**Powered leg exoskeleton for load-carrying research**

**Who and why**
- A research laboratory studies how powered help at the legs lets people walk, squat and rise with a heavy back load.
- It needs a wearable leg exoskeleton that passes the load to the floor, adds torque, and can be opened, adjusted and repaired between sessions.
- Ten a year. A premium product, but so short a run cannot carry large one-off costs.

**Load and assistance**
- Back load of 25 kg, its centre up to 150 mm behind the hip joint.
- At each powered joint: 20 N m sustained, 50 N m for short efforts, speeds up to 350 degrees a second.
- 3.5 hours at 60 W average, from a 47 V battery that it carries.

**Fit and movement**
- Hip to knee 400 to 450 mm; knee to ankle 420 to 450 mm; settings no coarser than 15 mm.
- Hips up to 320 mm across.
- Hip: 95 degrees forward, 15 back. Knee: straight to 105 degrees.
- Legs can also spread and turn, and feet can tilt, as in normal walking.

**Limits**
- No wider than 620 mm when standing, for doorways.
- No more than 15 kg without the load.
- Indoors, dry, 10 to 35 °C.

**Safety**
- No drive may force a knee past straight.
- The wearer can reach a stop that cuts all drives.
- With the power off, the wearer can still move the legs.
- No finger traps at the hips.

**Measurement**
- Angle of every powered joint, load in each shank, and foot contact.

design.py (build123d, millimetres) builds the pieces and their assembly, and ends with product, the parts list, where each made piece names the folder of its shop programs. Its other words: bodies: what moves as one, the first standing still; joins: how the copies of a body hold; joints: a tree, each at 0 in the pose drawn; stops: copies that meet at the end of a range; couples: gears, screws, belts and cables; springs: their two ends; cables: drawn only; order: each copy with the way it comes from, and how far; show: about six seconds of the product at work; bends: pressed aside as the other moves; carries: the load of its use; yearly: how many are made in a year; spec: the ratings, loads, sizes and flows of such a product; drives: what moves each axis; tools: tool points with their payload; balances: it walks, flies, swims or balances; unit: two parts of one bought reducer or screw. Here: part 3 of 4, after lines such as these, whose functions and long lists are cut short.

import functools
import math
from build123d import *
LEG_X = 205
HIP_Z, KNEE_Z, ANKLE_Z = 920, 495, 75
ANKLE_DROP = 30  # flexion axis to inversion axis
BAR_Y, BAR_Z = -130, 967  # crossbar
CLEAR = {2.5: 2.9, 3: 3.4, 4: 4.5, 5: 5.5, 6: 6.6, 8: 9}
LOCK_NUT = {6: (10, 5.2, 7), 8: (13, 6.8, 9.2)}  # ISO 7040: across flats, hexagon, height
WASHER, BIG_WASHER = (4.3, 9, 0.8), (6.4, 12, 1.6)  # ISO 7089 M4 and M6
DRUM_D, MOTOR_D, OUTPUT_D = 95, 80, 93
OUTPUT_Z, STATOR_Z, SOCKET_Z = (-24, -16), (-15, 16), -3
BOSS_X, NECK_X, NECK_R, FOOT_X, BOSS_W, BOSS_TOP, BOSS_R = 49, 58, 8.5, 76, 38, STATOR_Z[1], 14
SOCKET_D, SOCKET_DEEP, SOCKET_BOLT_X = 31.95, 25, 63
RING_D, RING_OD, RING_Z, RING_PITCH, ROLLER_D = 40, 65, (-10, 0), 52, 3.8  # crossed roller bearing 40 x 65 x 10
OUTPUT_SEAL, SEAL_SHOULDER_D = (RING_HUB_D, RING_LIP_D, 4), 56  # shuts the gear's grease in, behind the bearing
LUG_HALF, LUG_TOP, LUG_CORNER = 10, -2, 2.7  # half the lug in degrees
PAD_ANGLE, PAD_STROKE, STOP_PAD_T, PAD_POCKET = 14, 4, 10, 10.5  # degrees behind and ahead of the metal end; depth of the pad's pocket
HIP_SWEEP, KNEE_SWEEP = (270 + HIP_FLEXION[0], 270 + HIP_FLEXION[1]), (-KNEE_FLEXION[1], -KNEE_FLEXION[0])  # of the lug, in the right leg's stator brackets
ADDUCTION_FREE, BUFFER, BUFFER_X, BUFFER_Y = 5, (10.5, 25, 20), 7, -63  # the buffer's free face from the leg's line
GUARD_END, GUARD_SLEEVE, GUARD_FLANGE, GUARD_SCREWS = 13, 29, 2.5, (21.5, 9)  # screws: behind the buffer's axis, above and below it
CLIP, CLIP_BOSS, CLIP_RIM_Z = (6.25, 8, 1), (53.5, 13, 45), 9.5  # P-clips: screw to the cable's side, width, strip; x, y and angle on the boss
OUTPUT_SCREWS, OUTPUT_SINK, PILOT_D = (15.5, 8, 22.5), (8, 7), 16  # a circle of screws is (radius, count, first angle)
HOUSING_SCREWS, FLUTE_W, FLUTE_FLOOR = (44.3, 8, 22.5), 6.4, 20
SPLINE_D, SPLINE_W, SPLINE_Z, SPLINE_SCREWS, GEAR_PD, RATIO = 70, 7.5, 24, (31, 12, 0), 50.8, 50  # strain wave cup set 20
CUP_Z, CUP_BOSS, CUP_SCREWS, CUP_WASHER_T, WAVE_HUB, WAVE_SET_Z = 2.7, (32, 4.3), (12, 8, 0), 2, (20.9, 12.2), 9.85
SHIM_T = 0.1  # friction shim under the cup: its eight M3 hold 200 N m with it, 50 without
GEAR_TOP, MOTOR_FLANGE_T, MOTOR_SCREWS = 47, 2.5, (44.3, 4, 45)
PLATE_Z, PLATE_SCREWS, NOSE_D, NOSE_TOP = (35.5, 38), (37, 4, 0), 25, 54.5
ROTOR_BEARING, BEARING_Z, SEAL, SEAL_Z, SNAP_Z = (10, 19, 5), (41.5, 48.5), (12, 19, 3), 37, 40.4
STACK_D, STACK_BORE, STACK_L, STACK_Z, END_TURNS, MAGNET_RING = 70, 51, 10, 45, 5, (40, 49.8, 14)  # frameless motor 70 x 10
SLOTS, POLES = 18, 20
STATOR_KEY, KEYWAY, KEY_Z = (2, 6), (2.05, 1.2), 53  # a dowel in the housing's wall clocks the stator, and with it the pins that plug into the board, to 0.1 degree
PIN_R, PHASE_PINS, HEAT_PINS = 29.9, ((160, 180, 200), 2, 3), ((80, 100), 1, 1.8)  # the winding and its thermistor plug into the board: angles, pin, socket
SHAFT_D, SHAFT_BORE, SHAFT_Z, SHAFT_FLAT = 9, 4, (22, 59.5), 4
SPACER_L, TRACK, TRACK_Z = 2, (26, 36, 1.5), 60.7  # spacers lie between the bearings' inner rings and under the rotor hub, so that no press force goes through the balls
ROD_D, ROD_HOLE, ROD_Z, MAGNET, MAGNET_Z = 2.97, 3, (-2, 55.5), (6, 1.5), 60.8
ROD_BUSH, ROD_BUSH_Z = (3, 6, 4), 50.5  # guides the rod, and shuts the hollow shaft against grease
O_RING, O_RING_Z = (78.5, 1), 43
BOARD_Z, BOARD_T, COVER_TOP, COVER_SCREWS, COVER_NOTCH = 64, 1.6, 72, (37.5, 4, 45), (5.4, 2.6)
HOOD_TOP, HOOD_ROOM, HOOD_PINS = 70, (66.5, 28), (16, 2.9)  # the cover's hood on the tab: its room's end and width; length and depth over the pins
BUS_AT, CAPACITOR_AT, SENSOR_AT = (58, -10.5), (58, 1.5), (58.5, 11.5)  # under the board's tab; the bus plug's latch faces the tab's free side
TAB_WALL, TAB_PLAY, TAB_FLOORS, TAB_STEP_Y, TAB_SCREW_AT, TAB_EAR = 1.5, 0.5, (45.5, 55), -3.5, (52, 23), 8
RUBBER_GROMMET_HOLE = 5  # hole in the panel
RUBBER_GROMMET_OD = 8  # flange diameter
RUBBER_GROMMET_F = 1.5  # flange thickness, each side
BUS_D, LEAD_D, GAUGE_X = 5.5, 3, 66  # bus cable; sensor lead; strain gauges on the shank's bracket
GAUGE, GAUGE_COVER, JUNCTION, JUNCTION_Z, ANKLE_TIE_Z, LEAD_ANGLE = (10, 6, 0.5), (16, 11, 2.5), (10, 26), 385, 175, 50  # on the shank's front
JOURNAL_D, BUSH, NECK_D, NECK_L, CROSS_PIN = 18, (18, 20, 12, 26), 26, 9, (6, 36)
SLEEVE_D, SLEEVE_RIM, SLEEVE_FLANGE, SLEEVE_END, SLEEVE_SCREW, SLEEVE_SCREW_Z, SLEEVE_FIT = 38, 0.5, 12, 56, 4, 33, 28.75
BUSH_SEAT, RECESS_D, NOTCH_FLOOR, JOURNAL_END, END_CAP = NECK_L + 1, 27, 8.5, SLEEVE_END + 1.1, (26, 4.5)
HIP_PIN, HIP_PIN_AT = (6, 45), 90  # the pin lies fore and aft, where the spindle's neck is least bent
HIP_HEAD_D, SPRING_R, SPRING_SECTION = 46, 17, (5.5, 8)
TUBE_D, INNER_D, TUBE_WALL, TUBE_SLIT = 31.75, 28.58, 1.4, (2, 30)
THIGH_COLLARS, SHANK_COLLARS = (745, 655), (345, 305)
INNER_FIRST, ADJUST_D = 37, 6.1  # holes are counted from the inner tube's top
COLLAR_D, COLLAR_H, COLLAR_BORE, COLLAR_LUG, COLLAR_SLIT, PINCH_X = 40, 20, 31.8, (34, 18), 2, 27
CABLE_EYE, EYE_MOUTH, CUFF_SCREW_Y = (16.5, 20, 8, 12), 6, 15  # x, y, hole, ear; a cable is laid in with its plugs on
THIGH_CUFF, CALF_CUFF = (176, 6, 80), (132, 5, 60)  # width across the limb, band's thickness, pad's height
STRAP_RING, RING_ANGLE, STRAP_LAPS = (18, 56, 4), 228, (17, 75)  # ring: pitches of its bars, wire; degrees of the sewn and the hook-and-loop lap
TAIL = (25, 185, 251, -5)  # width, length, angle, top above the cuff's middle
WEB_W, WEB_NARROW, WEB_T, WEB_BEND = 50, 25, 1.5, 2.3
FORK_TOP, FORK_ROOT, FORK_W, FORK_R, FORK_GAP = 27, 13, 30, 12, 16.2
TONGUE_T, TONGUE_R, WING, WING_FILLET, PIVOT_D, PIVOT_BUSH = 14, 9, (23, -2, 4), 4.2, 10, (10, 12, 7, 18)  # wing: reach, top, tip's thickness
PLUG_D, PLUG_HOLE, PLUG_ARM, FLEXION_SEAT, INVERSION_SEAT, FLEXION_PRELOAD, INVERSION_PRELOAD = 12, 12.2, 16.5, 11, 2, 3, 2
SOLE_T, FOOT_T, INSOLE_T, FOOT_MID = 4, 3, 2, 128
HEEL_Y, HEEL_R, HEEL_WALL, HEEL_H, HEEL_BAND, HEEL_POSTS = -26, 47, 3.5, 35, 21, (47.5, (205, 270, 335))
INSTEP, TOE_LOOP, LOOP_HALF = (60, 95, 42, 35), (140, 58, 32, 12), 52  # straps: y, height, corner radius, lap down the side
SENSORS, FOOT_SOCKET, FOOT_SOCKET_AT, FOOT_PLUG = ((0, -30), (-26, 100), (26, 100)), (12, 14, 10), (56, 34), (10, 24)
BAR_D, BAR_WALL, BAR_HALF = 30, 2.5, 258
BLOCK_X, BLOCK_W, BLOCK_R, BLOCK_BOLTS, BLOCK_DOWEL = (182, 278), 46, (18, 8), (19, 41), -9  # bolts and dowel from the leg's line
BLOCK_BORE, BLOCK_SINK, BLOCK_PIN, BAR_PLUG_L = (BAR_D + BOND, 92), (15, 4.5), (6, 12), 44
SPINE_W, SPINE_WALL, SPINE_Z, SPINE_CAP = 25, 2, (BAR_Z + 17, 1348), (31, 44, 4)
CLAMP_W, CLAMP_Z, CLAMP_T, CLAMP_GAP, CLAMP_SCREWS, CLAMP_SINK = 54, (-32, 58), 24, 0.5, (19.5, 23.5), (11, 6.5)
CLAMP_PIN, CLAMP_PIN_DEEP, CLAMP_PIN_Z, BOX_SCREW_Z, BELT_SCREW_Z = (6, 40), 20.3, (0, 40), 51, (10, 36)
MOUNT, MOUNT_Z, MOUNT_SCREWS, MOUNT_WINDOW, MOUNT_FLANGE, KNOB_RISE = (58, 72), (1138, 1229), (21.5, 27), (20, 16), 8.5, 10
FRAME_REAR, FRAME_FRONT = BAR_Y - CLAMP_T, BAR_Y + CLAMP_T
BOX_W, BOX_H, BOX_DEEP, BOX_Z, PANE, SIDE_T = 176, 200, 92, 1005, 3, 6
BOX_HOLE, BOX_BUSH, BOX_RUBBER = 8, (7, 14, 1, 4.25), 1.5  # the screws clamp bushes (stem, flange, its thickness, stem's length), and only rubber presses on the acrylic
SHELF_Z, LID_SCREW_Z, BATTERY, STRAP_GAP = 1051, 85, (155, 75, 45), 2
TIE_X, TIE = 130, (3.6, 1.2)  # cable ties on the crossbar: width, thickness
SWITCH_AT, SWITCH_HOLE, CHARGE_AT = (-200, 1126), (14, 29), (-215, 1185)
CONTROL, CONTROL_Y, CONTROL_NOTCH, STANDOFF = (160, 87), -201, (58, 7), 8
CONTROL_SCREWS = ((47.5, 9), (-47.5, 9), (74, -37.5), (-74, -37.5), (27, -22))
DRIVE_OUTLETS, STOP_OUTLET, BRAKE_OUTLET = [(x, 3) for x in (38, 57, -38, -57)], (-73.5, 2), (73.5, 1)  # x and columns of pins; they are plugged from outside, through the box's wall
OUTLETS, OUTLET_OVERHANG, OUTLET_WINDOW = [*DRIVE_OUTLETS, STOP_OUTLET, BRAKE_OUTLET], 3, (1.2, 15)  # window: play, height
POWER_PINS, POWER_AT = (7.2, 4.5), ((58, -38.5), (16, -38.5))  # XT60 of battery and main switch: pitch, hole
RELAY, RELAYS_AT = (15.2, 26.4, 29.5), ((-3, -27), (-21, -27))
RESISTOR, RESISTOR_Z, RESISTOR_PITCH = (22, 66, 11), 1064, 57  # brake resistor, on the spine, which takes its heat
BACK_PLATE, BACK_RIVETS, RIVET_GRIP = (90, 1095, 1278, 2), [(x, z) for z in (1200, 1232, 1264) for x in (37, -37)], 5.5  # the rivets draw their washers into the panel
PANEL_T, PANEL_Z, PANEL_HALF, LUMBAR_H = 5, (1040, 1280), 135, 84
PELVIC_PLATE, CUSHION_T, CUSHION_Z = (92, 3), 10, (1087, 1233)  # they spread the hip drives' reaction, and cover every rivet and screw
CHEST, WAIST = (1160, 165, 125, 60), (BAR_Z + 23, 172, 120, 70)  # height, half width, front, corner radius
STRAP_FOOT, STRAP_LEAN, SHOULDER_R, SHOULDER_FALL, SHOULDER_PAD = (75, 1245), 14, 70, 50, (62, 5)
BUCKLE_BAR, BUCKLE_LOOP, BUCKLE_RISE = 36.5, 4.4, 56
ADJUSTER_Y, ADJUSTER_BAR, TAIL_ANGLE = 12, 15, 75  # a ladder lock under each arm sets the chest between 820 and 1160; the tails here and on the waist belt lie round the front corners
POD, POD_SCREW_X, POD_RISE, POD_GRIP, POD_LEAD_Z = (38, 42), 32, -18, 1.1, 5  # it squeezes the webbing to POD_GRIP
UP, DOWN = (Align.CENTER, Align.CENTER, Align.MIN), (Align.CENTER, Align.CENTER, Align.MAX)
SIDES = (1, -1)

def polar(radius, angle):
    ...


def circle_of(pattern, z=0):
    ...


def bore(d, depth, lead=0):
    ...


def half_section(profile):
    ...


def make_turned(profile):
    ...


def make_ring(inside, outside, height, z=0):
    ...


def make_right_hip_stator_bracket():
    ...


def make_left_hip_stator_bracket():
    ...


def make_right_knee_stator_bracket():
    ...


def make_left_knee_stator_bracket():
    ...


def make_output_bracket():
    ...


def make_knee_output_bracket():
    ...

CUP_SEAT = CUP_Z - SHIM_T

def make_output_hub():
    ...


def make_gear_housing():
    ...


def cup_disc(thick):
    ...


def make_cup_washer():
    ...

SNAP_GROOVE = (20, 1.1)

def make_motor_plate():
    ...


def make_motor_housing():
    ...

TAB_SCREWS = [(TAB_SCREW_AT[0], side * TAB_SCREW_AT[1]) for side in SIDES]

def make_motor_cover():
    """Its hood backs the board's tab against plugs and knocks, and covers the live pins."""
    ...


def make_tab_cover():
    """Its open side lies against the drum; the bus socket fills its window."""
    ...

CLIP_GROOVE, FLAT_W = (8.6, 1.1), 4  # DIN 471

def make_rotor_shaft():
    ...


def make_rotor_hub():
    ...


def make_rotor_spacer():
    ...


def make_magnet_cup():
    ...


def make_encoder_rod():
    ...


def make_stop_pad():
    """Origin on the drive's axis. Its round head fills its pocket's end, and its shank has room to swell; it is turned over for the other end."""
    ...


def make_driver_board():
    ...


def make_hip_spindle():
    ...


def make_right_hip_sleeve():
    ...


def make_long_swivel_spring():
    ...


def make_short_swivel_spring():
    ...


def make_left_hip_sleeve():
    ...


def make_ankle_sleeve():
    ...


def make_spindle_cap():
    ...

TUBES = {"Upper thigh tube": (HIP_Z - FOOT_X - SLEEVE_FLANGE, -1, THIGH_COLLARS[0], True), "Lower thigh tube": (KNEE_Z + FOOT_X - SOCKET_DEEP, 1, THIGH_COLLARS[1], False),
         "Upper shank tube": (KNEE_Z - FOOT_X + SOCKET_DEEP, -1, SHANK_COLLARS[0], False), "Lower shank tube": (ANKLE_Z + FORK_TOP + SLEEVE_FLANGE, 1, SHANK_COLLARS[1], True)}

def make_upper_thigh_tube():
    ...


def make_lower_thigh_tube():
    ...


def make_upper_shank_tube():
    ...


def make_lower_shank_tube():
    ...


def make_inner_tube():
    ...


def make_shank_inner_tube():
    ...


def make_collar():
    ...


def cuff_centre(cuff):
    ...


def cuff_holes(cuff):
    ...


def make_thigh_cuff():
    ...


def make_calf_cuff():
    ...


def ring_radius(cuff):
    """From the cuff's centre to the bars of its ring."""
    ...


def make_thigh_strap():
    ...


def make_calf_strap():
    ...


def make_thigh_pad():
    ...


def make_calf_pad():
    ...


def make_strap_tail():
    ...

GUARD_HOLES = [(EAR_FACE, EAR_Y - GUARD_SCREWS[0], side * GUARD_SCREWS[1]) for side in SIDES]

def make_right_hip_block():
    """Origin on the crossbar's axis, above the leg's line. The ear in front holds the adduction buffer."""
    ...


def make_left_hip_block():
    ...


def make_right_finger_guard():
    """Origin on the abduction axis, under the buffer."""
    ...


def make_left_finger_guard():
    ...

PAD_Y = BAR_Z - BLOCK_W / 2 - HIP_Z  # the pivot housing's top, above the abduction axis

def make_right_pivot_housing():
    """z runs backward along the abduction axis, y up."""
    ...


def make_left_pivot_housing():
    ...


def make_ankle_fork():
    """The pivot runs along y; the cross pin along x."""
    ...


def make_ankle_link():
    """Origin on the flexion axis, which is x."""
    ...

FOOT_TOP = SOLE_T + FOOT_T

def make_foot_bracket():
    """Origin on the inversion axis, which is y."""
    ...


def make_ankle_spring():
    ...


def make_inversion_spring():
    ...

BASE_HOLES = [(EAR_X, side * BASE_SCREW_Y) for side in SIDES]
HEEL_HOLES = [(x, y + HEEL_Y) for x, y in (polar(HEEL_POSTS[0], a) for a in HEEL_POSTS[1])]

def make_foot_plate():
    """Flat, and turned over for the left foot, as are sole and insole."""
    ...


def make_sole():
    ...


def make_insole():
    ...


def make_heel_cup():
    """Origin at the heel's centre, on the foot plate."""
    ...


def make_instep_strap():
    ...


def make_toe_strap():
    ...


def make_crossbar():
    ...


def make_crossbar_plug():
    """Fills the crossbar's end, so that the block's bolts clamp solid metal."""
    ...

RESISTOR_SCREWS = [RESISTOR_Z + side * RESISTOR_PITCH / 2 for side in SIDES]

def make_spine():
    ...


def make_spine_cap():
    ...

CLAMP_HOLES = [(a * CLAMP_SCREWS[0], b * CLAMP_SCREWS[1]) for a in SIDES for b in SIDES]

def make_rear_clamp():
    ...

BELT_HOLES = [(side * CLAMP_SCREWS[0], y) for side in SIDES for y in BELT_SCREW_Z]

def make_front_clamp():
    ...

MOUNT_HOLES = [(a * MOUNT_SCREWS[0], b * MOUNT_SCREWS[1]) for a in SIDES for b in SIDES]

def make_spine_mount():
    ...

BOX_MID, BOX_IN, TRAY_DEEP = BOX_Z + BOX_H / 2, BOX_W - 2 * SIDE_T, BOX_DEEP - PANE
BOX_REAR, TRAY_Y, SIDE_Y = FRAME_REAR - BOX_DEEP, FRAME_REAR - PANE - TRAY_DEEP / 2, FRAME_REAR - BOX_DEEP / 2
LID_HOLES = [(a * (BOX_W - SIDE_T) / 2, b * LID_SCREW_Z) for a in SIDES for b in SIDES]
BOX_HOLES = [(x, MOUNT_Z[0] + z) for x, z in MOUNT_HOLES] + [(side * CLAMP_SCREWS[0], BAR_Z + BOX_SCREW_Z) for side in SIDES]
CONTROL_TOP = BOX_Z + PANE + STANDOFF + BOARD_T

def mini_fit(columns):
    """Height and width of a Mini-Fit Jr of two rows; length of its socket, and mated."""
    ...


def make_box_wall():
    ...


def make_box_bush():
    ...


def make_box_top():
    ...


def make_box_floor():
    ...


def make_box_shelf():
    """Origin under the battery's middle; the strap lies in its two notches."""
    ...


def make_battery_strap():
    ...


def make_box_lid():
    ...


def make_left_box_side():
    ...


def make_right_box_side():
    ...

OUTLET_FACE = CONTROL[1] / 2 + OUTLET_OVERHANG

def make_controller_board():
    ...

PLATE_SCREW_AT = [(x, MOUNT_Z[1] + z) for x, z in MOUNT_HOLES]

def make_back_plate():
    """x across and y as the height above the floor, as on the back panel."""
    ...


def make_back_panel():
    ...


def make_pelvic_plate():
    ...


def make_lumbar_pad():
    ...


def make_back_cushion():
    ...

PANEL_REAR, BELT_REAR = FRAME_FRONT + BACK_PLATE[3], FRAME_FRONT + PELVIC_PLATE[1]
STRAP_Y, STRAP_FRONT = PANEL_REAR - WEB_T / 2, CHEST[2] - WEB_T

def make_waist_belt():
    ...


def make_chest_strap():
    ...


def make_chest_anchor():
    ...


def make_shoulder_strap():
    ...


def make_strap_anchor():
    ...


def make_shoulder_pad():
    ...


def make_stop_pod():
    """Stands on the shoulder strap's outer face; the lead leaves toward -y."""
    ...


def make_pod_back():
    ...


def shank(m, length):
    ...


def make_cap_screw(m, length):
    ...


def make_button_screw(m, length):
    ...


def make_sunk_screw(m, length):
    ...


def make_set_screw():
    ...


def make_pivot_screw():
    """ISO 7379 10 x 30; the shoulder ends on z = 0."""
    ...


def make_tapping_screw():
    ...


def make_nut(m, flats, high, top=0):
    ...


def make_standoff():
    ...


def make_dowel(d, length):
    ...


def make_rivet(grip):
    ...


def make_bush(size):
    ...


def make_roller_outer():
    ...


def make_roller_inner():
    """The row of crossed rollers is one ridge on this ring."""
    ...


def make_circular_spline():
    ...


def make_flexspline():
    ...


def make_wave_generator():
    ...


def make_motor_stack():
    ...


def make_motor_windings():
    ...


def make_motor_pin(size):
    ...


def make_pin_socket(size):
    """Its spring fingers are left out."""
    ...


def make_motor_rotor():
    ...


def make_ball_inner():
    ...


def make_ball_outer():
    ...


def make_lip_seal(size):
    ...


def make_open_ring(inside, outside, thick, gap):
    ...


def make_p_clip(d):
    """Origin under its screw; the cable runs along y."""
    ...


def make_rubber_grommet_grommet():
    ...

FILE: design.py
def make_blanking_plug():
    """Shuts the sensor lead's hole at the hips, which have no such lead."""
    hole, flange, low, high = RUBBER_GROMMET_HOLE / 2, RUBBER_GROMMET_OD / 2, -TAB_WALL - RUBBER_GROMMET_F, RUBBER_GROMMET_F
    return make_turned([(LEAD_D / 2, high), (LEAD_D / 2, -TAB_WALL), (0, -TAB_WALL), (0, low), (flange, low, 0.5), (flange, -TAB_WALL), (hole, -TAB_WALL), (hole, 0), (flange, 0), (flange, high, 0.5)])


def make_ladder_lock():
    """For 50 mm webbing, which runs along x."""
    with BuildPart() as lock:
        with BuildSketch():
            RectangleRounded(2 * ADJUSTER_BAR + 5, WEB_W + 7, 2)
            with Locations((4.8 - ADJUSTER_BAR, 0), (0.6, 0), (ADJUSTER_BAR - 4.8, 0)):
                Rectangle(4.6, WEB_W + 1, mode=Mode.SUBTRACT)
        extrude(amount=2.2, both=True)
    return lock.part


def make_strap_ring():
    """Its long bars stand along z."""
    pitch, height, wire = STRAP_RING
    with BuildPart() as ring:
        with BuildSketch(Plane.YZ):
            RectangleRounded(pitch + wire, height + wire, wire + 0.5)
            RectangleRounded(pitch - wire, height - wire, 0.5, mode=Mode.SUBTRACT)
        extrude(amount=wire / 2, both=True)
        fillet(ring.edges().filter_by(Plane.YZ), 0.49 * wire)
    return ring.part


def make_gauge_cover():
    with BuildPart() as cover:
        with BuildSketch():
            RectangleRounded(*GAUGE_COVER[:2], 2)
        extrude(amount=GAUGE_COVER[2])
        Box(*GAUGE, align=UP, mode=Mode.SUBTRACT)
    return cover.part


def make_foot_socket():
    with BuildPart() as socket:
        add(make_block(*FOOT_SOCKET))
        with Locations((0, 0, FOOT_SOCKET[2])):
            bore(8, 7)
    return socket.part


def make_foot_plug():
    d, length = FOOT_PLUG
    return make_turned([(0, -6.5), (4, -6.5, 0.5), (4, 0), (d / 2, 0), (d / 2, length, 2), (0, length)])


def make_brake_resistor():
    width, length, height = RESISTOR
    with BuildPart() as resistor:
        Box(width, length, 2, align=UP)
        Box(width, RESISTOR_PITCH - 8, height, align=UP)
        with GridLocations(1, RESISTOR_PITCH, 1, 2):
            Hole(CLEAR[3] / 2)
    return resistor.part


def make_o_ring():
    with BuildPart() as ring:
        Torus((O_RING[0] + O_RING[1]) / 2, O_RING[1] / 2)
    return ring.part


def make_block(length, width, height, radius=0):
    with BuildPart() as block:
        Box(length, width, height, align=UP)
        if radius:
            fillet(block.edges(), radius)
    return block.part


def make_socket(length, width, height):
    """A keyed housing that stands on z = 0 and takes its plug from above."""
    with BuildPart() as socket:
        Box(length, width, height, align=UP)
        with Locations((0, 0, 2)):
            Box(length - 1.6, width - 1.6, height, align=UP, mode=Mode.SUBTRACT)
        with Locations((length / 2 - 1.3, width / 2 - 1.3, 0)):
            Box(1, 1, height, align=UP)  # key
    return socket.part


def make_plug(length, width, height, top, latch=False):
    with BuildPart() as plug:
        with Locations((0, 0, 2)):
            Box(length - 1.7, width - 1.7, height - 2, align=UP)
        with Locations((length / 2 - 1.3, width / 2 - 1.3, 0)):
            Box(1.1, 1.1, height, align=UP, mode=Mode.SUBTRACT)
        with Locations((0, 0, height)):
            Box(length, width, top - height, align=UP)
        if latch:  # the thumb lever; its hook is left out
            with Locations((length / 2, 0, height + 2)):
                Box(3, 3.4, 2, align=UP)
            with Locations((length / 2 + 2.2, 0, height - 5)):
                Box(1.4, 3.4, top - height + 5, align=UP)
    return plug.part


# Micro-Fit 3.0 2 x 3, JST PH 7 and XT60: length, width, socket, mated
BUS_PLUG, SENSOR_PLUG, POWER_PLUG = (7.4, 9.7, 9.9, 17.3), (15.9, 4.5, 6, 8), (15.6, 8.2, 16, 24)


def make_cable_tie(bundle, width, thick):
    """Drawn tight round a bundle of (x, y, diameter); the head sits on the first of them."""
    with BuildPart() as tie:
        for grow, mode in ((thick, Mode.ADD), (0, Mode.SUBTRACT)):
            with BuildSketch():
                if len(bundle) == 1:
                    Circle(bundle[0][2] / 2 + grow)
                else:
                    with BuildLine():
                        for (ax, ay, a), (bx, by, b), (cx, cy, c) in zip(bundle, bundle[1:] + bundle[:1], bundle[2:] + bundle[:2]):
                            into, out = (math.degrees(math.atan2(dy, dx) - math.acos((p - q) / 2 / math.hypot(dx, dy))) for dx, dy, p, q in ((bx - ax, by - ay, a, b), (cx - bx, cy - by, b, c)))
                            Line(Vector(ax, ay) + Vector(polar(a / 2 + grow, into)), Vector(bx, by) + Vector(polar(b / 2 + grow, into)))
                            CenterArc((bx, by), b / 2 + grow, into, (out - into) % 360)
                    make_face()
            extrude(amount=width / 2, both=True, mode=mode)
        with Locations((0, bundle[0][2] / 2 + thick / 2)):
            Box(width + 2, width + 1, width + 2, align=(Align.CENTER, Align.MIN, Align.CENTER))
    return tie.part


TIED = polar((BAR_D + BUS_D) / 2 + 0.1, 10)  # the two bus cables lie on the crossbar's front, one above the other
STOP_LEAD_D, BRAKE_LEAD_D, POWER_WIRE_D = 3.5, 4, 3.2


def make_knob():
    with BuildPart() as knob:
        revolve(half_section([*shank(6, 20), (3, 0), (7, 0), (7, 2), (18, 2, 1), (18, 11, 1), (0, 11)]), Axis.Z)
        with PolarLocations(19, 12):
            Cylinder(2.5, 24, mode=Mode.SUBTRACT)
    return knob.part


def make_main_switch():
    w, h = SWITCH_HOLE
    with BuildPart() as switch:
        with BuildSketch():
            RectangleRounded(w - 0.1, h - 0.1, 1.2)
        extrude(amount=-24)
        with BuildSketch():
            RectangleRounded(w + 3, h + 5, 2)
        extrude(amount=2.5)
        with BuildSketch(Plane.YZ):
            Polygon((-11, 2), (11, 2), (11, 8), (0, 5), (-11, 3.5), align=None)
        extrude(amount=5, both=True)
        with BuildSketch(Plane.YZ):  # barbs that catch behind the panel
            for side in SIDES:
                barb = [(side * (h / 2 - 1), -SIDE_T), (side * (h / 2 - 1), -SIDE_T - 8), (side * (h / 2 + 0.5), -SIDE_T)]
                Polygon(*barb[::side], align=None)
        extrude(amount=3, both=True)
        with Locations(*[(0, side * 8, -24) for side in SIDES]):
            Box(6.3, 0.8, 8, align=DOWN)
    return switch.part


def make_charge_socket():
    return make_turned([(0, -15), (3, -15), (3, -11), (6, -11), (6, 0), (7.5, 0), (7.5, 5, 0.8), (4.8, 5), (4.8, -3), (0, -3)])


def make_stop_body():
    with BuildPart() as body:
        revolve(half_section([(0, -9.5), (8, -9.5), (8, 0), (10, 0), (10, 5, 1), (6.7, 5), (6.7, 0), (0, 0)]), Axis.Z)
    return body.part


def make_stop_head():
    with BuildPart() as head:
        revolve(half_section([(0, 4.2), (6.7, 4.2), (6.7, 13), (15, 13, 1), (15, 27), (0, 27)]), Axis.Z)
        fillet(head.edges().group_by(Axis.Z)[-1], 7)
    return head.part


def make_stop_contacts():
    with BuildPart() as contacts:
        with BuildSketch(Plane.XY.offset(-9.5)):
            RectangleRounded(20, 20, 2)
        extrude(amount=-6)
        with Locations((0, 0, -15.5)):
            with GridLocations(8.8, 0, 2, 1):
                Box(8.5, 17.8, 12.5, align=DOWN)
        with Locations((0, 0, -28)):
            with GridLocations(8.8, 13.3, 2, 2):
                Box(2.8, 0.5, 6, align=DOWN)  # solder tabs
    return contacts.part


def make_buckle_half(plug):
    """Side-release buckle 50: its bars lie at x = -36.5 and 36.5, and the halves meet at x = 12."""
    meet, end = 12, BUCKLE_BAR + 2.5
    with BuildPart() as half:
        with BuildSketch(Plane.XZ):
            side = [(meet + 0.1, 5), (meet + 6, 5), (end, 2)] if plug else [(meet, 5), (-15, 5), (-end, 2.2)]
            Polygon(*side, *[(x, -z) for x, z in side[::-1]], align=None)
        extrude(amount=28.5, both=True)
        with Locations(*[(x, 0, 0) for x in ((end - 7.3, end - 16.9) if plug else (7.3 - end,))]):
            Box(4.6, WEB_W + 1, 12, mode=Mode.SUBTRACT)
        if plug:
            with BuildSketch():
                for y in SIDES:
                    Polygon((meet + 1, y * 18.6), (meet + 1, y * 23.7), (2.8, y * 23.7), (2.8, y * 28.5), (-12, y * 26), (-24, y * 14), (-24, y * 10), (-11, y * 18.6), align=None)
                with Locations((meet - 14, 0)):
                    Rectangle(30, 7)
            extrude(amount=3, both=True)
        else:
            with Locations((meet - 19, 0, 0)):
                Box(38, 47.8, 6.4, mode=Mode.SUBTRACT)
            with Locations((-9.5, 0, 0)):
                Box(25, 58, 6.4, mode=Mode.SUBTRACT)
            with Locations((-10, 36), (-10, -36)):
                Cylinder(15, 12, mode=Mode.SUBTRACT)
    return half.part


# ---------------------------------------------------------------- places
def spot(side, origin, z=(0, 0, 1), x=(1, 0, 0)):
    """A place on the right leg, or its mirror image on the left."""
    hand = lambda v: (side * v[0], v[1], v[2])
    return Plane(hand(origin), x_dir=hand(x), z_dir=hand(z)).location


def turned_over(side, x, y, z):
    """The place of a piece that serves the left side upside down."""
    return Pos(side * x, y, z) * Rot(0, 0 if side > 0 else 180, 0)


def on_circle(frames, pattern, z, down=False):
    return [f * Pos(p) * Rot(180 * down, 0, 0) for f in frames for p in circle_of(pattern, z)]


OUT, BACK, FORE, ABOVE, BELOW = (1, 0, 0), (0, -1, 0), (0, 1, 0), (0, 0, 1), (0, 0, -1)
DRIVES = [(side, z) for side in SIDES for z in (HIP_Z, KNEE_Z)]  # right hip, right knee, left hip, left knee
DRIVE_X = LEG_X - SOCKET_Z
STATORS = [spot(s, (DRIVE_X, 0, z), OUT, BACK if z == HIP_Z else ABOVE) for s, z in DRIVES]
OUTPUTS = [spot(s, (DRIVE_X, 0, z), OUT, BELOW) for s, z in DRIVES]
MOTORS = [spot(s, (DRIVE_X, 0, z), OUT, BELOW if z == HIP_Z else ABOVE) for s, z in DRIVES]
STOPS = [f * Rot(0, 0, s * (end + way * LUG_HALF)) * Pos(0, 0, STATOR_Z[0] + PAD_POCKET - STOP_PAD_T / 2) * Rot(0 if s == way else 180, 0, 0)
         for f, (s, z) in zip(STATORS, DRIVES) for end, way in zip(HIP_SWEEP if z == HIP_Z else KNEE_SWEEP, (-1, 1))]


def on_boss(frame, side):
    return frame * Pos(CLIP_BOSS[0], side * CLIP_BOSS[1], BOSS_TOP) * Rot(0, 0, side * CLIP_BOSS[2])


CLIPS = [at for f, s in zip(STATORS[::2], SIDES) for at in (on_boss(f, s), f * Plane((0, -s * DRUM_D / 2, CLIP_RIM_Z), x_dir=ABOVE, z_dir=(0, -s, 0)).location)]
LEAD_CLIPS = [at for thigh, shank, s in zip(STATORS[1::2], OUTPUTS[1::2], SIDES) for at in (on_boss(thigh, s), on_boss(shank, -s))]  # behind each knee, either side of the joint
GAUGES = [f * Plane((GAUGE_X, y * BOSS_W / 2, (OUTPUT_Z[0] + BOSS_TOP) / 2), x_dir=OUT, z_dir=(0, y, 0)).location for f in OUTPUTS[1::2] for y in SIDES]
ABDUCTORS = [spot(s, (LEG_X, -FOOT_X, HIP_Z), BACK) for s in SIDES]
HIP_SWIVELS = [spot(s, (LEG_X, 0, HIP_Z - FOOT_X), BELOW) for s in SIDES]
ANKLE_SWIVELS = [spot(s, (LEG_X, 0, ANKLE_Z + FORK_TOP), ABOVE, FORE) for s in SIDES]
SWIVELS = ABDUCTORS + HIP_SWIVELS + ANKLE_SWIVELS
SPINDLES = ABDUCTORS + [f * Rot(0, 0, HIP_PIN_AT) for f in HIP_SWIVELS] + ANKLE_SWIVELS
SWIVEL_SPRINGS = [f * Pos(0, 0, BUSH_SEAT - SPRING_SECTION[1] / 2) * Rot(0 if s > 0 else 180, 0, 0) * Rot(0, 0, HIP_PIN_AT + turn) for f, s in zip(HIP_SWIVELS, SIDES) for turn in (0, 180)]
PIVOTS = [spot(s, (LEG_X, 0, z), way, ABOVE) for s in SIDES for z, way in ((ANKLE_Z, (-1, 0, 0)), (ANKLE_Z - ANKLE_DROP, BACK))]
COLLARS = [turned_over(s, LEG_X, 0, z) for s in SIDES for z in THIGH_COLLARS + SHANK_COLLARS]
THIGHS, CALVES = ([turned_over(s, LEG_X - COLLAR_D / 2, 0, z[1]) for s in SIDES] for z in (THIGH_COLLARS, SHANK_COLLARS))
CUFFS = [(f, cuff) for pair in zip(THIGHS, CALVES) for f, cuff in zip(pair, (THIGH_CUFF, CALF_CUFF))]  # in the order of DRIVES
RINGS = [f * Pos(cuff_centre(cuff)) * Rot(0, 0, RING_ANGLE) * Pos(math.sqrt(ring_radius(cuff) ** 2 - STRAP_RING[0] ** 2 / 4), 0, 0) for f, cuff in CUFFS]
SHANK_TIES = [[turned_over(s, LEG_X, 0, z) * Rot(0, 0, LEAD_ANGLE - 90) for s in SIDES] for z in (JUNCTION_Z, ANKLE_TIE_Z)]
_lean = math.radians(STRAP_LEAN)
SHOULDERS = [Plane((s * STRAP_FOOT[0], 0, STRAP_FOOT[1]), x_dir=FORE, z_dir=(math.cos(_lean), 0, -s * math.sin(_lean))).location for s in SIDES]
BUCKLES = [*[Pos(0, b[2] + BUCKLE_LOOP, b[0]) * Rot(90, 0, 0) for b in (WAIST, CHEST)], *[f * Plane((STRAP_Y - BUCKLE_LOOP, BUCKLE_RISE, 0), x_dir=FORE, z_dir=OUT).location for f in SHOULDERS]]
ADJUSTERS = [Plane((s * (CHEST[1] + BUCKLE_LOOP), ADJUSTER_Y, CHEST[0]), x_dir=FORE, z_dir=(s, 0, 0)).location for s in SIDES]
POD_AT = SHOULDERS[1] * Plane((STRAP_FRONT + WEB_T / 2, POD_RISE, 0), x_dir=BELOW, z_dir=OUT).location
BOX_FACE = FRAME_REAR - PANE
BATTERY_Y = BOX_FACE - STRAP_GAP - BATTERY[1] / 2
CONTROL_AT = Pos(0, CONTROL_Y, BOX_Z + PANE + STANDOFF)
OUTLET_Y, OUTLET_Z = CONTROL_Y + OUTLET_FACE - mini_fit(1)[2], CONTROL_TOP + mini_fit(1)[0] / 2
OUTLET_PLACES = [Plane((x, OUTLET_Y, OUTLET_Z), x_dir=ABOVE, z_dir=FORE).location for x, _ in OUTLETS]


def from_rear(x, y, z):
    return Pos(x, y, z) * Rot(90, 0, 0)


def from_front(x, y, z):
    return Plane((x, y, z), x_dir=(-1, 0, 0), z_dir=FORE).location


def from_right(x, y, z):
    return Plane((x, y, z), x_dir=FORE, z_dir=OUT).location


def tube_places(name):
    start, way, *_ = TUBES[name]
    return [spot(s, (LEG_X, 0, start), (0, 0, way), (-1, 0, 0)) for s in SIDES]


def each(places, piece, offset=Location()):
    return [place * offset * piece for place in places]


if __name__ == "__main__":
    lift, flip = lambda z: Pos(0, 0, z), Rot(180, 0, 0)
    gear_housing, pivot_bush, swivel_bush, washer_m4 = make_gear_housing(), make_bush(PIVOT_BUSH), make_bush(BUSH), make_ring(*WASHER)

    box_places, bus_place = [from_rear(x, FRAME_REAR, z) for x, z in BOX_HOLES], Pos(*BUS_AT, BOARD_Z) * Rot(0, 0, -90) * flip
    on_pins = lambda size: [f * Pos(polar(PIN_R, a)) for f in MOTORS for a in size[0]]
    across, grommet_place = lambda pin: Pos(-pin[1] / 2, 0, NECK_L / 2) * Rot(0, 90, 0), Pos(*SENSOR_AT, TAB_FLOORS[0] + TAB_WALL)
    on_wings = lambda z, preload: lift(z + WING[1] - preload)
    junction_at, lead_at = (TUBE_D + JUNCTION[0]) / 2, (TUBE_D + LEAD_D) / 2 + 0.1
    assembly = Compound(children=[
        Pos(0, BAR_Y, BAR_Z) * make_crossbar(),  # Crossbar-1
        *each([spot(s, (BAR_HALF, BAR_Y, BAR_Z), (-1, 0, 0), ABOVE) for s in SIDES], make_crossbar_plug()),  # Crossbar plug
        *each([from_right(s * TIE_X, BAR_Y, BAR_Z) for s in SIDES], make_cable_tie([(0, 0, BAR_D), (TIED[0], -TIED[1], BUS_D + 0.2), (*TIED, BUS_D + 0.2)], *TIE)),  # Bus tie
        Pos(0, BAR_Y, SPINE_Z[0]) * make_spine(),  # Spine-1
        Pos(0, BAR_Y, SPINE_Z[1]) * make_spine_cap(),  # Spine cap-1
        from_rear(0, BAR_Y, BAR_Z) * make_rear_clamp(),  # Rear clamp-1
        from_front(0, BAR_Y, BAR_Z) * make_front_clamp(),  # Front clamp-1
        *each([from_rear(0, BAR_Y + CLAMP_PIN[1] / 2, BAR_Z + z) for z in CLAMP_PIN_Z], make_dowel(*CLAMP_PIN)),  # Clamp pin
        *each([from_rear(x, FRAME_REAR + CLAMP_SINK[1], BAR_Z + z) for x, z in CLAMP_HOLES], make_cap_screw(6, 30)),  # Clamp screw
        *each([Pos(0, BAR_Y, z) for z in MOUNT_Z], make_spine_mount()),  # Spine mount
        *each([from_rear(x, FRAME_REAR, MOUNT_Z[0] + z) for x, z in MOUNT_HOLES] + [from_front(x, FRAME_FRONT, z) for x, z in PLATE_SCREW_AT], make_ring(5, 6, 8, -8)),  # Mount insert
        *each([from_right(MOUNT[0] / 2, BAR_Y, z + KNOB_RISE) for z in MOUNT_Z], make_ring(6, 7, 8, -8)),  # Index insert
        from_right(MOUNT[0] / 2, BAR_Y, MOUNT_Z[0] + KNOB_RISE) * make_ring(*BIG_WASHER),  # Index washer-1
        from_right(MOUNT[0] / 2 + BIG_WASHER[2], BAR_Y, MOUNT_Z[0] + KNOB_RISE) * make_button_screw(6, 25),  # Index screw-1
        from_right(MOUNT[0] / 2, BAR_Y, MOUNT_Z[1] + KNOB_RISE) * make_knob(),  # Height knob-1
        Pos(LEG_X, BAR_Y, BAR_Z) * make_right_hip_block(),  # Right hip block-1
        Pos(-LEG_X, BAR_Y, BAR_Z) * Rot(0, 0, 180) * make_left_hip_block(),  # Left hip block-1
        *each([spot(s, (LEG_X + BUFFER_X, BUFFER_Y, BAR_Z), OUT, FORE) for s in SIDES], make_ring(*BUFFER)),  # Adduction buffer
        Pos(LEG_X, BUFFER_Y, HIP_Z) * make_right_finger_guard(),  # Right finger guard-1
        Pos(-LEG_X, BUFFER_Y, HIP_Z) * Rot(0, 0, 180) * make_left_finger_guard(),  # Left finger guard-1
        *each([spot(s, (LEG_X + x - GUARD_FLANGE, BAR_Y + y, BAR_Z + z), (-1, 0, 0), ABOVE) for s in SIDES for x, y, z in GUARD_HOLES], make_button_screw(3, 8)),  # Guard screw
        ABDUCTORS[0] * make_right_pivot_housing(),  # Right pivot housing-1
        ABDUCTORS[1] * make_left_pivot_housing(),  # Left pivot housing-1
        *each([spot(s, (LEG_X + x, BAR_Y, BAR_Z + BLOCK_W / 2 - BLOCK_SINK[1])) for s in SIDES for x in BLOCK_BOLTS], make_button_screw(8, 55)),  # Block bolt
        *each([spot(s, (LEG_X + BLOCK_DOWEL, BAR_Y, HIP_Z + PAD_Y - BLOCK_PIN[1] / 2)) for s in SIDES], make_dowel(*BLOCK_PIN)),  # Block dowel

        from_rear(0, FRAME_REAR, BOX_MID) * make_box_wall(),  # Box wall-1
        from_right(-BOX_W / 2, SIDE_Y, BOX_MID) * make_left_box_side(),  # Left box side-1
        from_right(BOX_IN / 2, SIDE_Y, BOX_MID) * make_right_box_side(),  # Right box side-1
        Pos(0, TRAY_Y, BOX_Z) * make_box_floor(),  # Box floor-1
        Pos(0, TRAY_Y, BOX_Z + BOX_H - PANE) * make_box_top(),  # Box top-1
        Pos(0, BATTERY_Y, SHELF_Z) * make_box_shelf(),  # Box shelf-1
        from_rear(0, BOX_REAR, BOX_MID) * make_box_lid(),  # Box lid-1
        *each([from_rear(x, BOX_REAR - PANE, BOX_MID + z) for x, z in LID_HOLES], make_button_screw(3, 10)),  # Lid screw
        *each(box_places, make_ring(*BOX_BUSH[:2], BOX_RUBBER, PANE)),  # Box washer
        *each(box_places, make_box_bush()),  # Box bush
        *each(box_places, make_button_screw(5, 12), lift(sum(BOX_BUSH[2:]))),  # Box screw
        Pos(0, BATTERY_Y, SHELF_Z + SIDE_T) * make_block(*BATTERY, 4),  # Battery-1
        from_right(0, BATTERY_Y, SHELF_Z) * make_battery_strap(),  # Battery strap-1
        CONTROL_AT * make_controller_board(),  # Controller board-1
        *each([CONTROL_AT * Pos(x, y, -STANDOFF) for x, y in CONTROL_SCREWS], make_standoff()),  # Standoff
        *each([CONTROL_AT * Pos(x, y, BOARD_T) for x, y in CONTROL_SCREWS], make_button_screw(3, 5)),  # Controller screw
        *each([Pos(x, CONTROL_Y + y, BOX_Z) * flip for x, y in CONTROL_SCREWS], make_button_screw(3, 6)),  # Standoff screw
        *each(OUTLET_PLACES[:4], make_socket(*mini_fit(3)[:3])),  # Outlet socket
        *each(OUTLET_PLACES[:4], make_plug(*mini_fit(3), True)),  # Outlet plug
        *each([CONTROL_AT * Pos(*p, BOARD_T) for p in POWER_AT], make_socket(*POWER_PLUG[:3])),  # Power socket
        *each([CONTROL_AT * Pos(*p, BOARD_T) for p in POWER_AT], make_plug(*POWER_PLUG)),  # Power plug
        OUTLET_PLACES[4] * make_socket(*mini_fit(STOP_OUTLET[1])[:3]),  # Stop socket-1
        OUTLET_PLACES[4] * make_plug(*mini_fit(STOP_OUTLET[1]), True),  # Stop plug-1
        OUTLET_PLACES[5] * make_socket(*mini_fit(BRAKE_OUTLET[1])[:3]),  # Brake socket-1
        OUTLET_PLACES[5] * make_plug(*mini_fit(BRAKE_OUTLET[1]), True),  # Brake plug-1
        *each([CONTROL_AT * Pos(*p, BOARD_T) for p in RELAYS_AT], make_block(*RELAY)),  # Drive relay
        from_right(SPINE_W / 2, BAR_Y, RESISTOR_Z) * make_brake_resistor(),  # Brake resistor-1
        *each([from_right(SPINE_W / 2 + 2, BAR_Y, z) for z in RESISTOR_SCREWS], make_button_screw(3, 6)),  # Resistor screw
        from_right(BOX_W / 2, *SWITCH_AT) * make_main_switch(),  # Main switch-1
        from_right(BOX_W / 2, *CHARGE_AT) * make_charge_socket(),  # Charge socket-1
        from_right(BOX_IN / 2 - 2, *CHARGE_AT) * make_nut(12, 14, 2),  # Charge socket nut-1

        from_front(0, FRAME_FRONT, 0) * make_back_plate(),  # Back plate-1
        from_front(0, PANEL_REAR, 0) * make_back_panel(),  # Back panel-1
        *each([from_front(x, PANEL_REAR, z) for x, z in PLATE_SCREW_AT], make_button_screw(5, 10)),  # Back plate screw
        *each([from_rear(x, FRAME_FRONT, z) for x, z in BACK_RIVETS], make_rivet(RIVET_GRIP)),  # Panel rivet
        *each([from_front(x, FRAME_FRONT + RIVET_GRIP - WASHER[2], z) for x, z in BACK_RIVETS], washer_m4),  # Rivet washer
        from_front(0, FRAME_FRONT, WAIST[0]) * make_pelvic_plate(),  # Pelvic plate-1
        lift(WAIST[0]) * make_waist_belt(),  # Waist belt-1
        from_front(0, BELT_REAR + WEB_T, WAIST[0]) * make_lumbar_pad(),  # Lumbar pad-1
        *each([from_front(0, BELT_REAR + WEB_T + PANEL_T, WAIST[0]), *[from_front(0, PANEL_REAR + PANEL_T, z) for z in CUSHION_Z]], make_back_cushion()),  # Back cushion
        *each([from_front(x, BELT_REAR + WEB_T, BAR_Z + z) for x, z in BELT_HOLES], washer_m4),  # Belt washer
        *each([from_front(x, BELT_REAR + WEB_T + WASHER[2], BAR_Z + z) for x, z in BELT_HOLES], make_button_screw(4, 12)),  # Belt screw
        lift(CHEST[0]) * make_chest_anchor(),  # Chest anchor-1
        *each([turned_over(s, 0, 0, CHEST[0]) for s in SIDES], make_chest_strap()),  # Chest strap
        *each(ADJUSTERS, make_ladder_lock()),  # Ladder lock
        *each(SHOULDERS, make_shoulder_strap()),  # Shoulder strap
        *each(SHOULDERS, make_strap_anchor()),  # Strap anchor
        *each(SHOULDERS, make_shoulder_pad()),  # Shoulder pad
        *each(BUCKLES, make_buckle_half(False)),  # Buckle socket
        *each(BUCKLES, make_buckle_half(True)),  # Buckle plug
        POD_AT * make_stop_pod(),  # Stop pod-1
        POD_AT * lift(-POD_GRIP - 4) * make_pod_back(),  # Pod back-1
        *each([POD_AT * Pos(s * POD_SCREW_X, 0, -POD_GRIP - 4) * flip for s in SIDES], make_tapping_screw()),  # Pod screw
        POD_AT * lift(POD[1]) * make_stop_body(),  # Stop button body-1
        POD_AT * lift(POD[1]) * make_stop_head(),  # Stop button head-1
        POD_AT * lift(POD[1]) * make_stop_contacts(),  # Stop button contacts-1
        POD_AT * lift(POD[1]) * make_ring(16, 20, 4, -6),  # Stop button nut-1
        POD_AT * Pos(0, 4.8 - POD[0] / 2, POD_LEAD_Z) * Rot(90, 0, 0) * make_cable_tie([(0, 0, STOP_LEAD_D)], 2.5, 1),  # Stop lead tie-1

        STATORS[0] * make_right_hip_stator_bracket(),  # Right hip stator bracket-1
        STATORS[1] * make_right_knee_stator_bracket(),  # Right knee stator bracket-1
        STATORS[2] * make_left_hip_stator_bracket(),  # Left hip stator bracket-1
        STATORS[3] * make_left_knee_stator_bracket(),  # Left knee stator bracket-1
        *each(OUTPUTS[::2], make_output_bracket()),  # Output bracket
        *each(OUTPUTS[1::2], make_knee_output_bracket()),  # Knee output bracket
        *each(STATORS, make_lip_seal(OUTPUT_SEAL), lift(STATOR_Z[0] + OUTPUT_SEAL[2]) * flip),  # Output seal
        *each(STOPS, make_stop_pad()),  # Stop pad
        *each(STATORS, make_roller_outer(), lift(RING_Z[0])),  # Output bearing outer ring
        *each(OUTPUTS, make_roller_inner(), lift(RING_Z[0])),  # Output bearing inner ring
        *each(OUTPUTS, make_output_hub()),  # Output hub
        *each(on_circle(OUTPUTS, OUTPUT_SCREWS, OUTPUT_Z[0] + OUTPUT_SINK[1], True), make_cap_screw(4, 14)),  # Output screw
        *each(MOTORS[::2], gear_housing),  # Hip gear housing
        *each(MOTORS[1::2], gear_housing),  # Knee gear housing
        *each(on_circle(MOTORS, HOUSING_SCREWS, FLUTE_FLOOR), make_cap_screw(3, 10)),  # Housing screw
        *each(OUTPUTS, cup_disc(SHIM_T), lift(CUP_SEAT)),  # Friction shim
        *each(OUTPUTS, make_flexspline(), lift(SPLINE_Z)),  # Flexspline
        *each(OUTPUTS, make_cup_washer(), lift(CUP_Z + CUP_BOSS[1])),  # Cup washer
        *each(on_circle(OUTPUTS, CUP_SCREWS, CUP_Z + CUP_BOSS[1] + CUP_WASHER_T), make_cap_screw(3, 12)),  # Cup screw
        *each(MOTORS, make_circular_spline(), lift(SPLINE_Z)),  # Circular spline
        *each(on_circle(MOTORS, SPLINE_SCREWS, SPLINE_Z + SPLINE_W), make_cap_screw(3, 12)),  # Spline screw
        *each(MOTORS, make_wave_generator(), lift(SPLINE_Z)),  # Wave generator
        *each([f * lift(SPLINE_Z + WAVE_SET_Z) * Rot(0, 0, a) * Pos(SHAFT_FLAT + 6, 0, 0) * Rot(0, 90, 0) for f in MOTORS for a in (0, -90)], make_set_screw()),  # Set screw
        *each(MOTORS, make_open_ring(CLIP_GROOVE[0], 12.4, 1, 2.4), lift(SPLINE_Z - 1)),  # Shaft circlip
        *each(MOTORS, make_rotor_shaft()),  # Rotor shaft
        *each(MOTORS, make_ring(*ROD_BUSH), lift(ROD_BUSH_Z)),  # Rod bush
        *each(MOTORS, make_motor_plate()),  # Motor plate
        *each(on_circle(MOTORS, PLATE_SCREWS, PLATE_Z[0], True), make_cap_screw(2.5, 6)),  # Plate screw
        *each(MOTORS, make_lip_seal(SEAL), lift(SEAL_Z)),  # Lip seal
        *each(MOTORS, make_open_ring(16.2, SNAP_GROOVE[0], 1, 1), lift(BEARING_Z[0] - 1)),  # Bore snap ring
        *each([f * lift(z) for f in MOTORS for z in BEARING_Z], make_ball_outer()),  # Rotor bearing outer ring
        *each([f * lift(z) for f in MOTORS for z in BEARING_Z], make_ball_inner()),  # Rotor bearing inner ring
        *each(MOTORS, make_ring(16.2, 18.8, BEARING_Z[1] - BEARING_Z[0] - ROTOR_BEARING[2]), lift(BEARING_Z[0] + ROTOR_BEARING[2])),  # Preload wave spring
        *each([f * lift(z - BEARING_Z[1]) for f in MOTORS for z in BEARING_Z], make_rotor_spacer()),  # Rotor spacer
        *each(MOTORS, make_rotor_hub()),  # Rotor hub
        *each(MOTORS, make_motor_rotor(), lift(STACK_Z)),  # Motor rotor
        *each(MOTORS, make_ring(*TRACK), lift(TRACK_Z)),  # Encoder ring
        *each(MOTORS, make_motor_housing()),  # Motor housing
        *each(MOTORS, make_dowel(*STATOR_KEY), Pos(MOTOR_D / 2, 0, KEY_Z) * Rot(0, -90, 0)),  # Stator key
        *each(MOTORS, make_o_ring(), lift(O_RING_Z)),  # Housing O-ring
        *each(MOTORS, make_motor_stack(), lift(STACK_Z) * Rot(0, 0, 180 / SLOTS)),  # Motor stator
        *each(MOTORS, make_motor_windings(), lift(STACK_Z) * Rot(0, 0, 180 / SLOTS)),  # Motor windings
        *each(on_pins(PHASE_PINS), make_motor_pin(PHASE_PINS)),  # Phase lead
        *each(on_pins(PHASE_PINS), make_pin_socket(PHASE_PINS)),  # Phase socket
        *each(on_pins(HEAT_PINS), make_motor_pin(HEAT_PINS)),  # Thermistor lead
        *each(on_pins(HEAT_PINS), make_pin_socket(HEAT_PINS)),  # Thermistor socket
        *each(on_circle(MOTORS, MOTOR_SCREWS, GEAR_TOP + MOTOR_FLANGE_T), make_cap_screw(3, 8)),  # Motor screw
        *each(OUTPUTS, make_encoder_rod()),  # Encoder rod
        *each(OUTPUTS, make_magnet_cup()),  # Magnet cup
        *each(OUTPUTS, make_turned([(0, 0), (MAGNET[0] / 2, 0, 0.2), (MAGNET[0] / 2, MAGNET[1], 0.2), (0, MAGNET[1])]), lift(MAGNET_Z)),  # Encoder magnet
        *each(MOTORS, make_driver_board(), lift(BOARD_Z)),  # Driver board
        *each(MOTORS, make_socket(*BUS_PLUG[:3]), bus_place),  # Bus socket
        *each(MOTORS, make_plug(*BUS_PLUG, True), bus_place),  # Bus plug
        *each(MOTORS, make_turned([(0, 0), (5, 0), (5, 16, 0.5), (0, 16)]), Pos(*CAPACITOR_AT, BOARD_Z) * flip),  # Bus capacitor
        *each(MOTORS, make_socket(*SENSOR_PLUG[:3]), Pos(*SENSOR_AT, BOARD_Z) * flip),  # Sensor socket
        *each(MOTORS[1::2], make_plug(*SENSOR_PLUG), Pos(*SENSOR_AT, BOARD_Z) * flip),  # Sensor plug
        *each(MOTORS, make_motor_cover()),  # Motor cover
        *each(MOTORS, make_tab_cover()),  # Tab cover
        *each([f * Pos(x, y, HOOD_TOP) for f in MOTORS for x, y in TAB_SCREWS], make_tapping_screw()),  # Tab screw
        *each(MOTORS[1::2], make_rubber_grommet_grommet(), grommet_place),  # Tab grommet
        *each(MOTORS[::2], make_blanking_plug(), grommet_place),  # Blind grommet
        *each(on_circle(MOTORS, COVER_SCREWS, COVER_TOP - COVER_NOTCH[1]), make_cap_screw(2.5, 10)),  # Cover screw
        *each([f for pair in zip(STATORS, OUTPUTS) for f in pair], make_button_screw(5, 40), Pos(SOCKET_BOLT_X, 0, BOSS_TOP)),  # Socket bolt
        *each(CLIPS, make_p_clip(BUS_D)),  # Cable clip
        *each(LEAD_CLIPS, make_p_clip(LEAD_D)),  # Lead clip
        *each(CLIPS + LEAD_CLIPS, make_button_screw(3, 6), lift(2 * CLIP[2])),  # Clip screw
        *each(GAUGES, make_block(*GAUGE)),  # Strain gauge
        *each(GAUGES, make_gauge_cover()),  # Gauge cover
        *each(SHANK_TIES[0], make_dowel(*JUNCTION), Pos(0, junction_at, -JUNCTION[1] / 2)),  # Lead junction
        *each(SHANK_TIES[0], make_cable_tie([(0, 0, TUBE_D), (0, -junction_at, JUNCTION[0])], *TIE), Rot(0, 0, 180)),  # Junction tie
        *each(SHANK_TIES[1], make_cable_tie([(0, 0, TUBE_D), (0, -lead_at, LEAD_D + 0.2)], *TIE), Rot(0, 0, 180)),  # Ankle tie

        *each(SPINDLES[:4], make_hip_spindle()),  # Hip spindle
        *each(ABDUCTORS + ANKLE_SWIVELS, make_dowel(*CROSS_PIN), across(CROSS_PIN)),  # Cross pin
        *each(SPINDLES[2:4], make_dowel(*HIP_PIN), across(HIP_PIN)),  # Hip cross pin
        *each([f * at for f in SWIVELS for at in (lift(BUSH_SEAT) * flip, lift(SLEEVE_END))], swivel_bush),  # Swivel bush
        *each(SWIVEL_SPRINGS, make_long_swivel_spring()),  # Long swivel spring
        *each(SWIVEL_SPRINGS, make_short_swivel_spring()),  # Short swivel spring
        *each(SWIVELS, make_spindle_cap(), lift(JOURNAL_END)),  # Spindle cap
        *each(SWIVELS, make_sunk_screw(6, 16), lift(JOURNAL_END + END_CAP[1])),  # Spindle screw
        HIP_SWIVELS[0] * make_right_hip_sleeve(),  # Right hip sleeve-1
        HIP_SWIVELS[1] * make_left_hip_sleeve(),  # Left hip sleeve-1
        *each(ANKLE_SWIVELS, make_ankle_sleeve()),  # Ankle sleeve
        *each([f * Pos(0, y * TUBE_D / 2, SLEEVE_SCREW_Z) * Rot(-90 * y, 0, 0) for f in HIP_SWIVELS + ANKLE_SWIVELS for y in SIDES], make_button_screw(SLEEVE_SCREW, 6)),  # Sleeve screw
        *each(tube_places("Upper thigh tube"), make_upper_thigh_tube()),  # Upper thigh tube
        *each(tube_places("Lower thigh tube"), make_lower_thigh_tube()),  # Lower thigh tube
        *each(tube_places("Upper shank tube"), make_upper_shank_tube()),  # Upper shank tube
        *each(tube_places("Lower shank tube"), make_lower_shank_tube()),  # Lower shank tube
        *each([spot(s, (LEG_X, 0, THIGH_COLLARS[0] + INNER_FIRST), BELOW) for s in SIDES], make_inner_tube()),  # Inner tube
        *each([spot(s, (LEG_X, 0, SHANK_COLLARS[0] + INNER_FIRST), BELOW) for s in SIDES], make_shank_inner_tube()),  # Shank inner tube
        *each(COLLARS, make_collar()),  # Collar
        *each(COLLARS, make_cap_screw(5, 16), from_rear(PINCH_X, -COLLAR_LUG[1] / 2, 0)),  # Pinch screw
        *each(COLLARS, make_button_screw(6, 50), from_rear(0, -COLLAR_D / 2, 0)),  # Cross bolt
        *each(COLLARS, make_nut(6, *LOCK_NUT[6]), from_front(0, COLLAR_D / 2, 0)),  # Cross nut
        *each(COLLARS[0:2] + COLLARS[4:6], make_open_ring(BUS_D, CABLE_EYE[2], COLLAR_H, 2), Pos(*CABLE_EYE[:2], -COLLAR_H / 2) * Rot(0, 0, 90)),  # Eye grommet
        *each(COLLARS[2:4] + COLLARS[6:8], make_open_ring(LEAD_D, CABLE_EYE[2], COLLAR_H, 1), Pos(*CABLE_EYE[:2], -COLLAR_H / 2) * Rot(0, 0, 90)),  # Lead grommet
        *each(THIGHS, make_thigh_cuff()),  # Thigh cuff
        *each(THIGHS, make_thigh_strap()),  # Thigh strap
        *each(THIGHS, make_thigh_pad()),  # Thigh pad
        *each([lift(TAIL[3] - TAIL[1] / 2) * f for f in THIGHS], make_strap_tail(), Pos(cuff_centre(THIGH_CUFF))),  # Strap tail
        *each(CALVES, make_calf_cuff()),  # Calf cuff
        *each(CALVES, make_calf_strap()),  # Calf strap
        *each(CALVES, make_calf_pad()),  # Calf pad
        *each(RINGS, make_strap_ring()),  # Strap ring
        *each([f * Pos(p) * Rot(0, -90, 0) for f, cuff in CUFFS for p in cuff_holes(cuff)], make_sunk_screw(4, 12)),  # Cuff screw

        *each(ANKLE_SWIVELS, make_ankle_fork()),  # Ankle fork
        *each([spot(s, (LEG_X, 0, ANKLE_Z)) for s in SIDES], make_ankle_link()),  # Ankle link
        *each([spot(s, (LEG_X, 0, ANKLE_Z - ANKLE_DROP)) for s in SIDES], make_foot_bracket()),  # Foot bracket
        *each([f * at * lift(TONGUE_T / 2) for f in PIVOTS for at in (Location(), flip)], pivot_bush),  # Pivot bush
        *each(PIVOTS, make_pivot_screw(), lift(-FORK_W / 2)),  # Pivot screw
        *each(PIVOTS, make_nut(8, *LOCK_NUT[8]), flip * lift(FORK_W / 2)),  # Pivot nut
        *each([Pos(s * LEG_X, k * PLUG_ARM, 0) for s in SIDES for k in SIDES], make_ankle_spring(), on_wings(ANKLE_Z, FLEXION_PRELOAD)),  # Ankle spring
        *each([Pos(s * LEG_X + k * PLUG_ARM, 0, 0) for s in SIDES for k in SIDES], make_inversion_spring(), on_wings(ANKLE_Z - ANKLE_DROP, INVERSION_PRELOAD)),  # Inversion spring
        *each([turned_over(s, FOOT_MID, 0, SOLE_T + FOOT_T / 2) for s in SIDES], make_foot_plate()),  # Foot plate
        *each([turned_over(s, FOOT_MID, 0, SOLE_T / 2) for s in SIDES], make_sole()),  # Sole

        *each([turned_over(s, FOOT_MID, 0, FOOT_TOP + INSOLE_T / 2) for s in SIDES], make_insole()),  # Insole
        *each([Pos(s * (FOOT_MID + x), y, SOLE_T) * flip for s in SIDES for x, y in BASE_HOLES], make_button_screw(5, 12)),  # Foot screw
        *each([Pos(s * FOOT_MID, HEEL_Y, FOOT_TOP) for s in SIDES], make_heel_cup()),  # Heel cup
        *each([Pos(s * (FOOT_MID + x), y, SOLE_T) * flip for s in SIDES for x, y in HEEL_HOLES], make_tapping_screw()),  # Heel screw
        *each([spot(s, (FOOT_MID, INSTEP[0], 0), (0, -s, 0)) for s in SIDES], make_instep_strap()),  # Instep strap
        *each([spot(s, (FOOT_MID, TOE_LOOP[0], 0), (0, -s, 0)) for s in SIDES], make_toe_strap()),  # Toe strap
        *each([Pos(s * (FOOT_MID + x), y, FOOT_TOP) for s in SIDES for x, y in SENSORS], make_turned([(0, 0), (9, 0), (9, 0.5), (0, 0.5)])),  # Foot sensor
        *each([Pos(s * (FOOT_MID + FOOT_SOCKET_AT[0]), FOOT_SOCKET_AT[1], FOOT_TOP) for s in SIDES], make_foot_socket()),  # Foot socket
        *each([Pos(s * (FOOT_MID + FOOT_SOCKET_AT[0]), FOOT_SOCKET_AT[1], FOOT_TOP + FOOT_SOCKET[2]) for s in SIDES], make_foot_plug()),  # Foot plug
    ])


# ---------------------------------------------------------------- product
AL6061, AL7075, STEEL = "aluminium 6061-T6", "aluminium 7075-T6", "alloy steel 42CrMo4"
PALE, BLACK, GREY, WHITE, CLOTH = "aluminium", "black paint", "#8d9094 paint", "#e4e2da plastic", "#17181c plastic"
REDUCER, MOTOR = "strain wave reducer, cup component set 20, 50 to 1, 25 N m", "frameless torque motor 70 x 10, bore 40, 0.75 N m, with a 2 mm keyway and a 10k NTC thermistor in its winding"
ROLLERS, BUCKLE = "crossed roller bearing 40 x 65 x 10, split outer ring, 10.6 kN", "acetal side-release buckle for 50 mm webbing, single adjust"
STOP_BUTTON = "emergency stop button 16 mm, 30 mm head, twist release, 2 NC"
HAND = ("right", "left")
STATOR_BRACKETS = [f"{hand.title()} {joint} stator bracket" for hand in HAND for joint in ("hip", "knee")]  # in the order of DRIVES


def made(material, finish, *names, **more):
    return {name: {"folder": name.lower().replace(" ", "_"), "material": material, "finish": finish, **more} for name in names}


def bought(name, material, finish, grams, **more):
    return {"bought": name, "material": material, "finish": finish, "grams": grams, **more}


def thread(male, d, pitch, start, end):
    return {"male": male, "d": d, "pitch": pitch, "from": list(start), "to": list(end)}
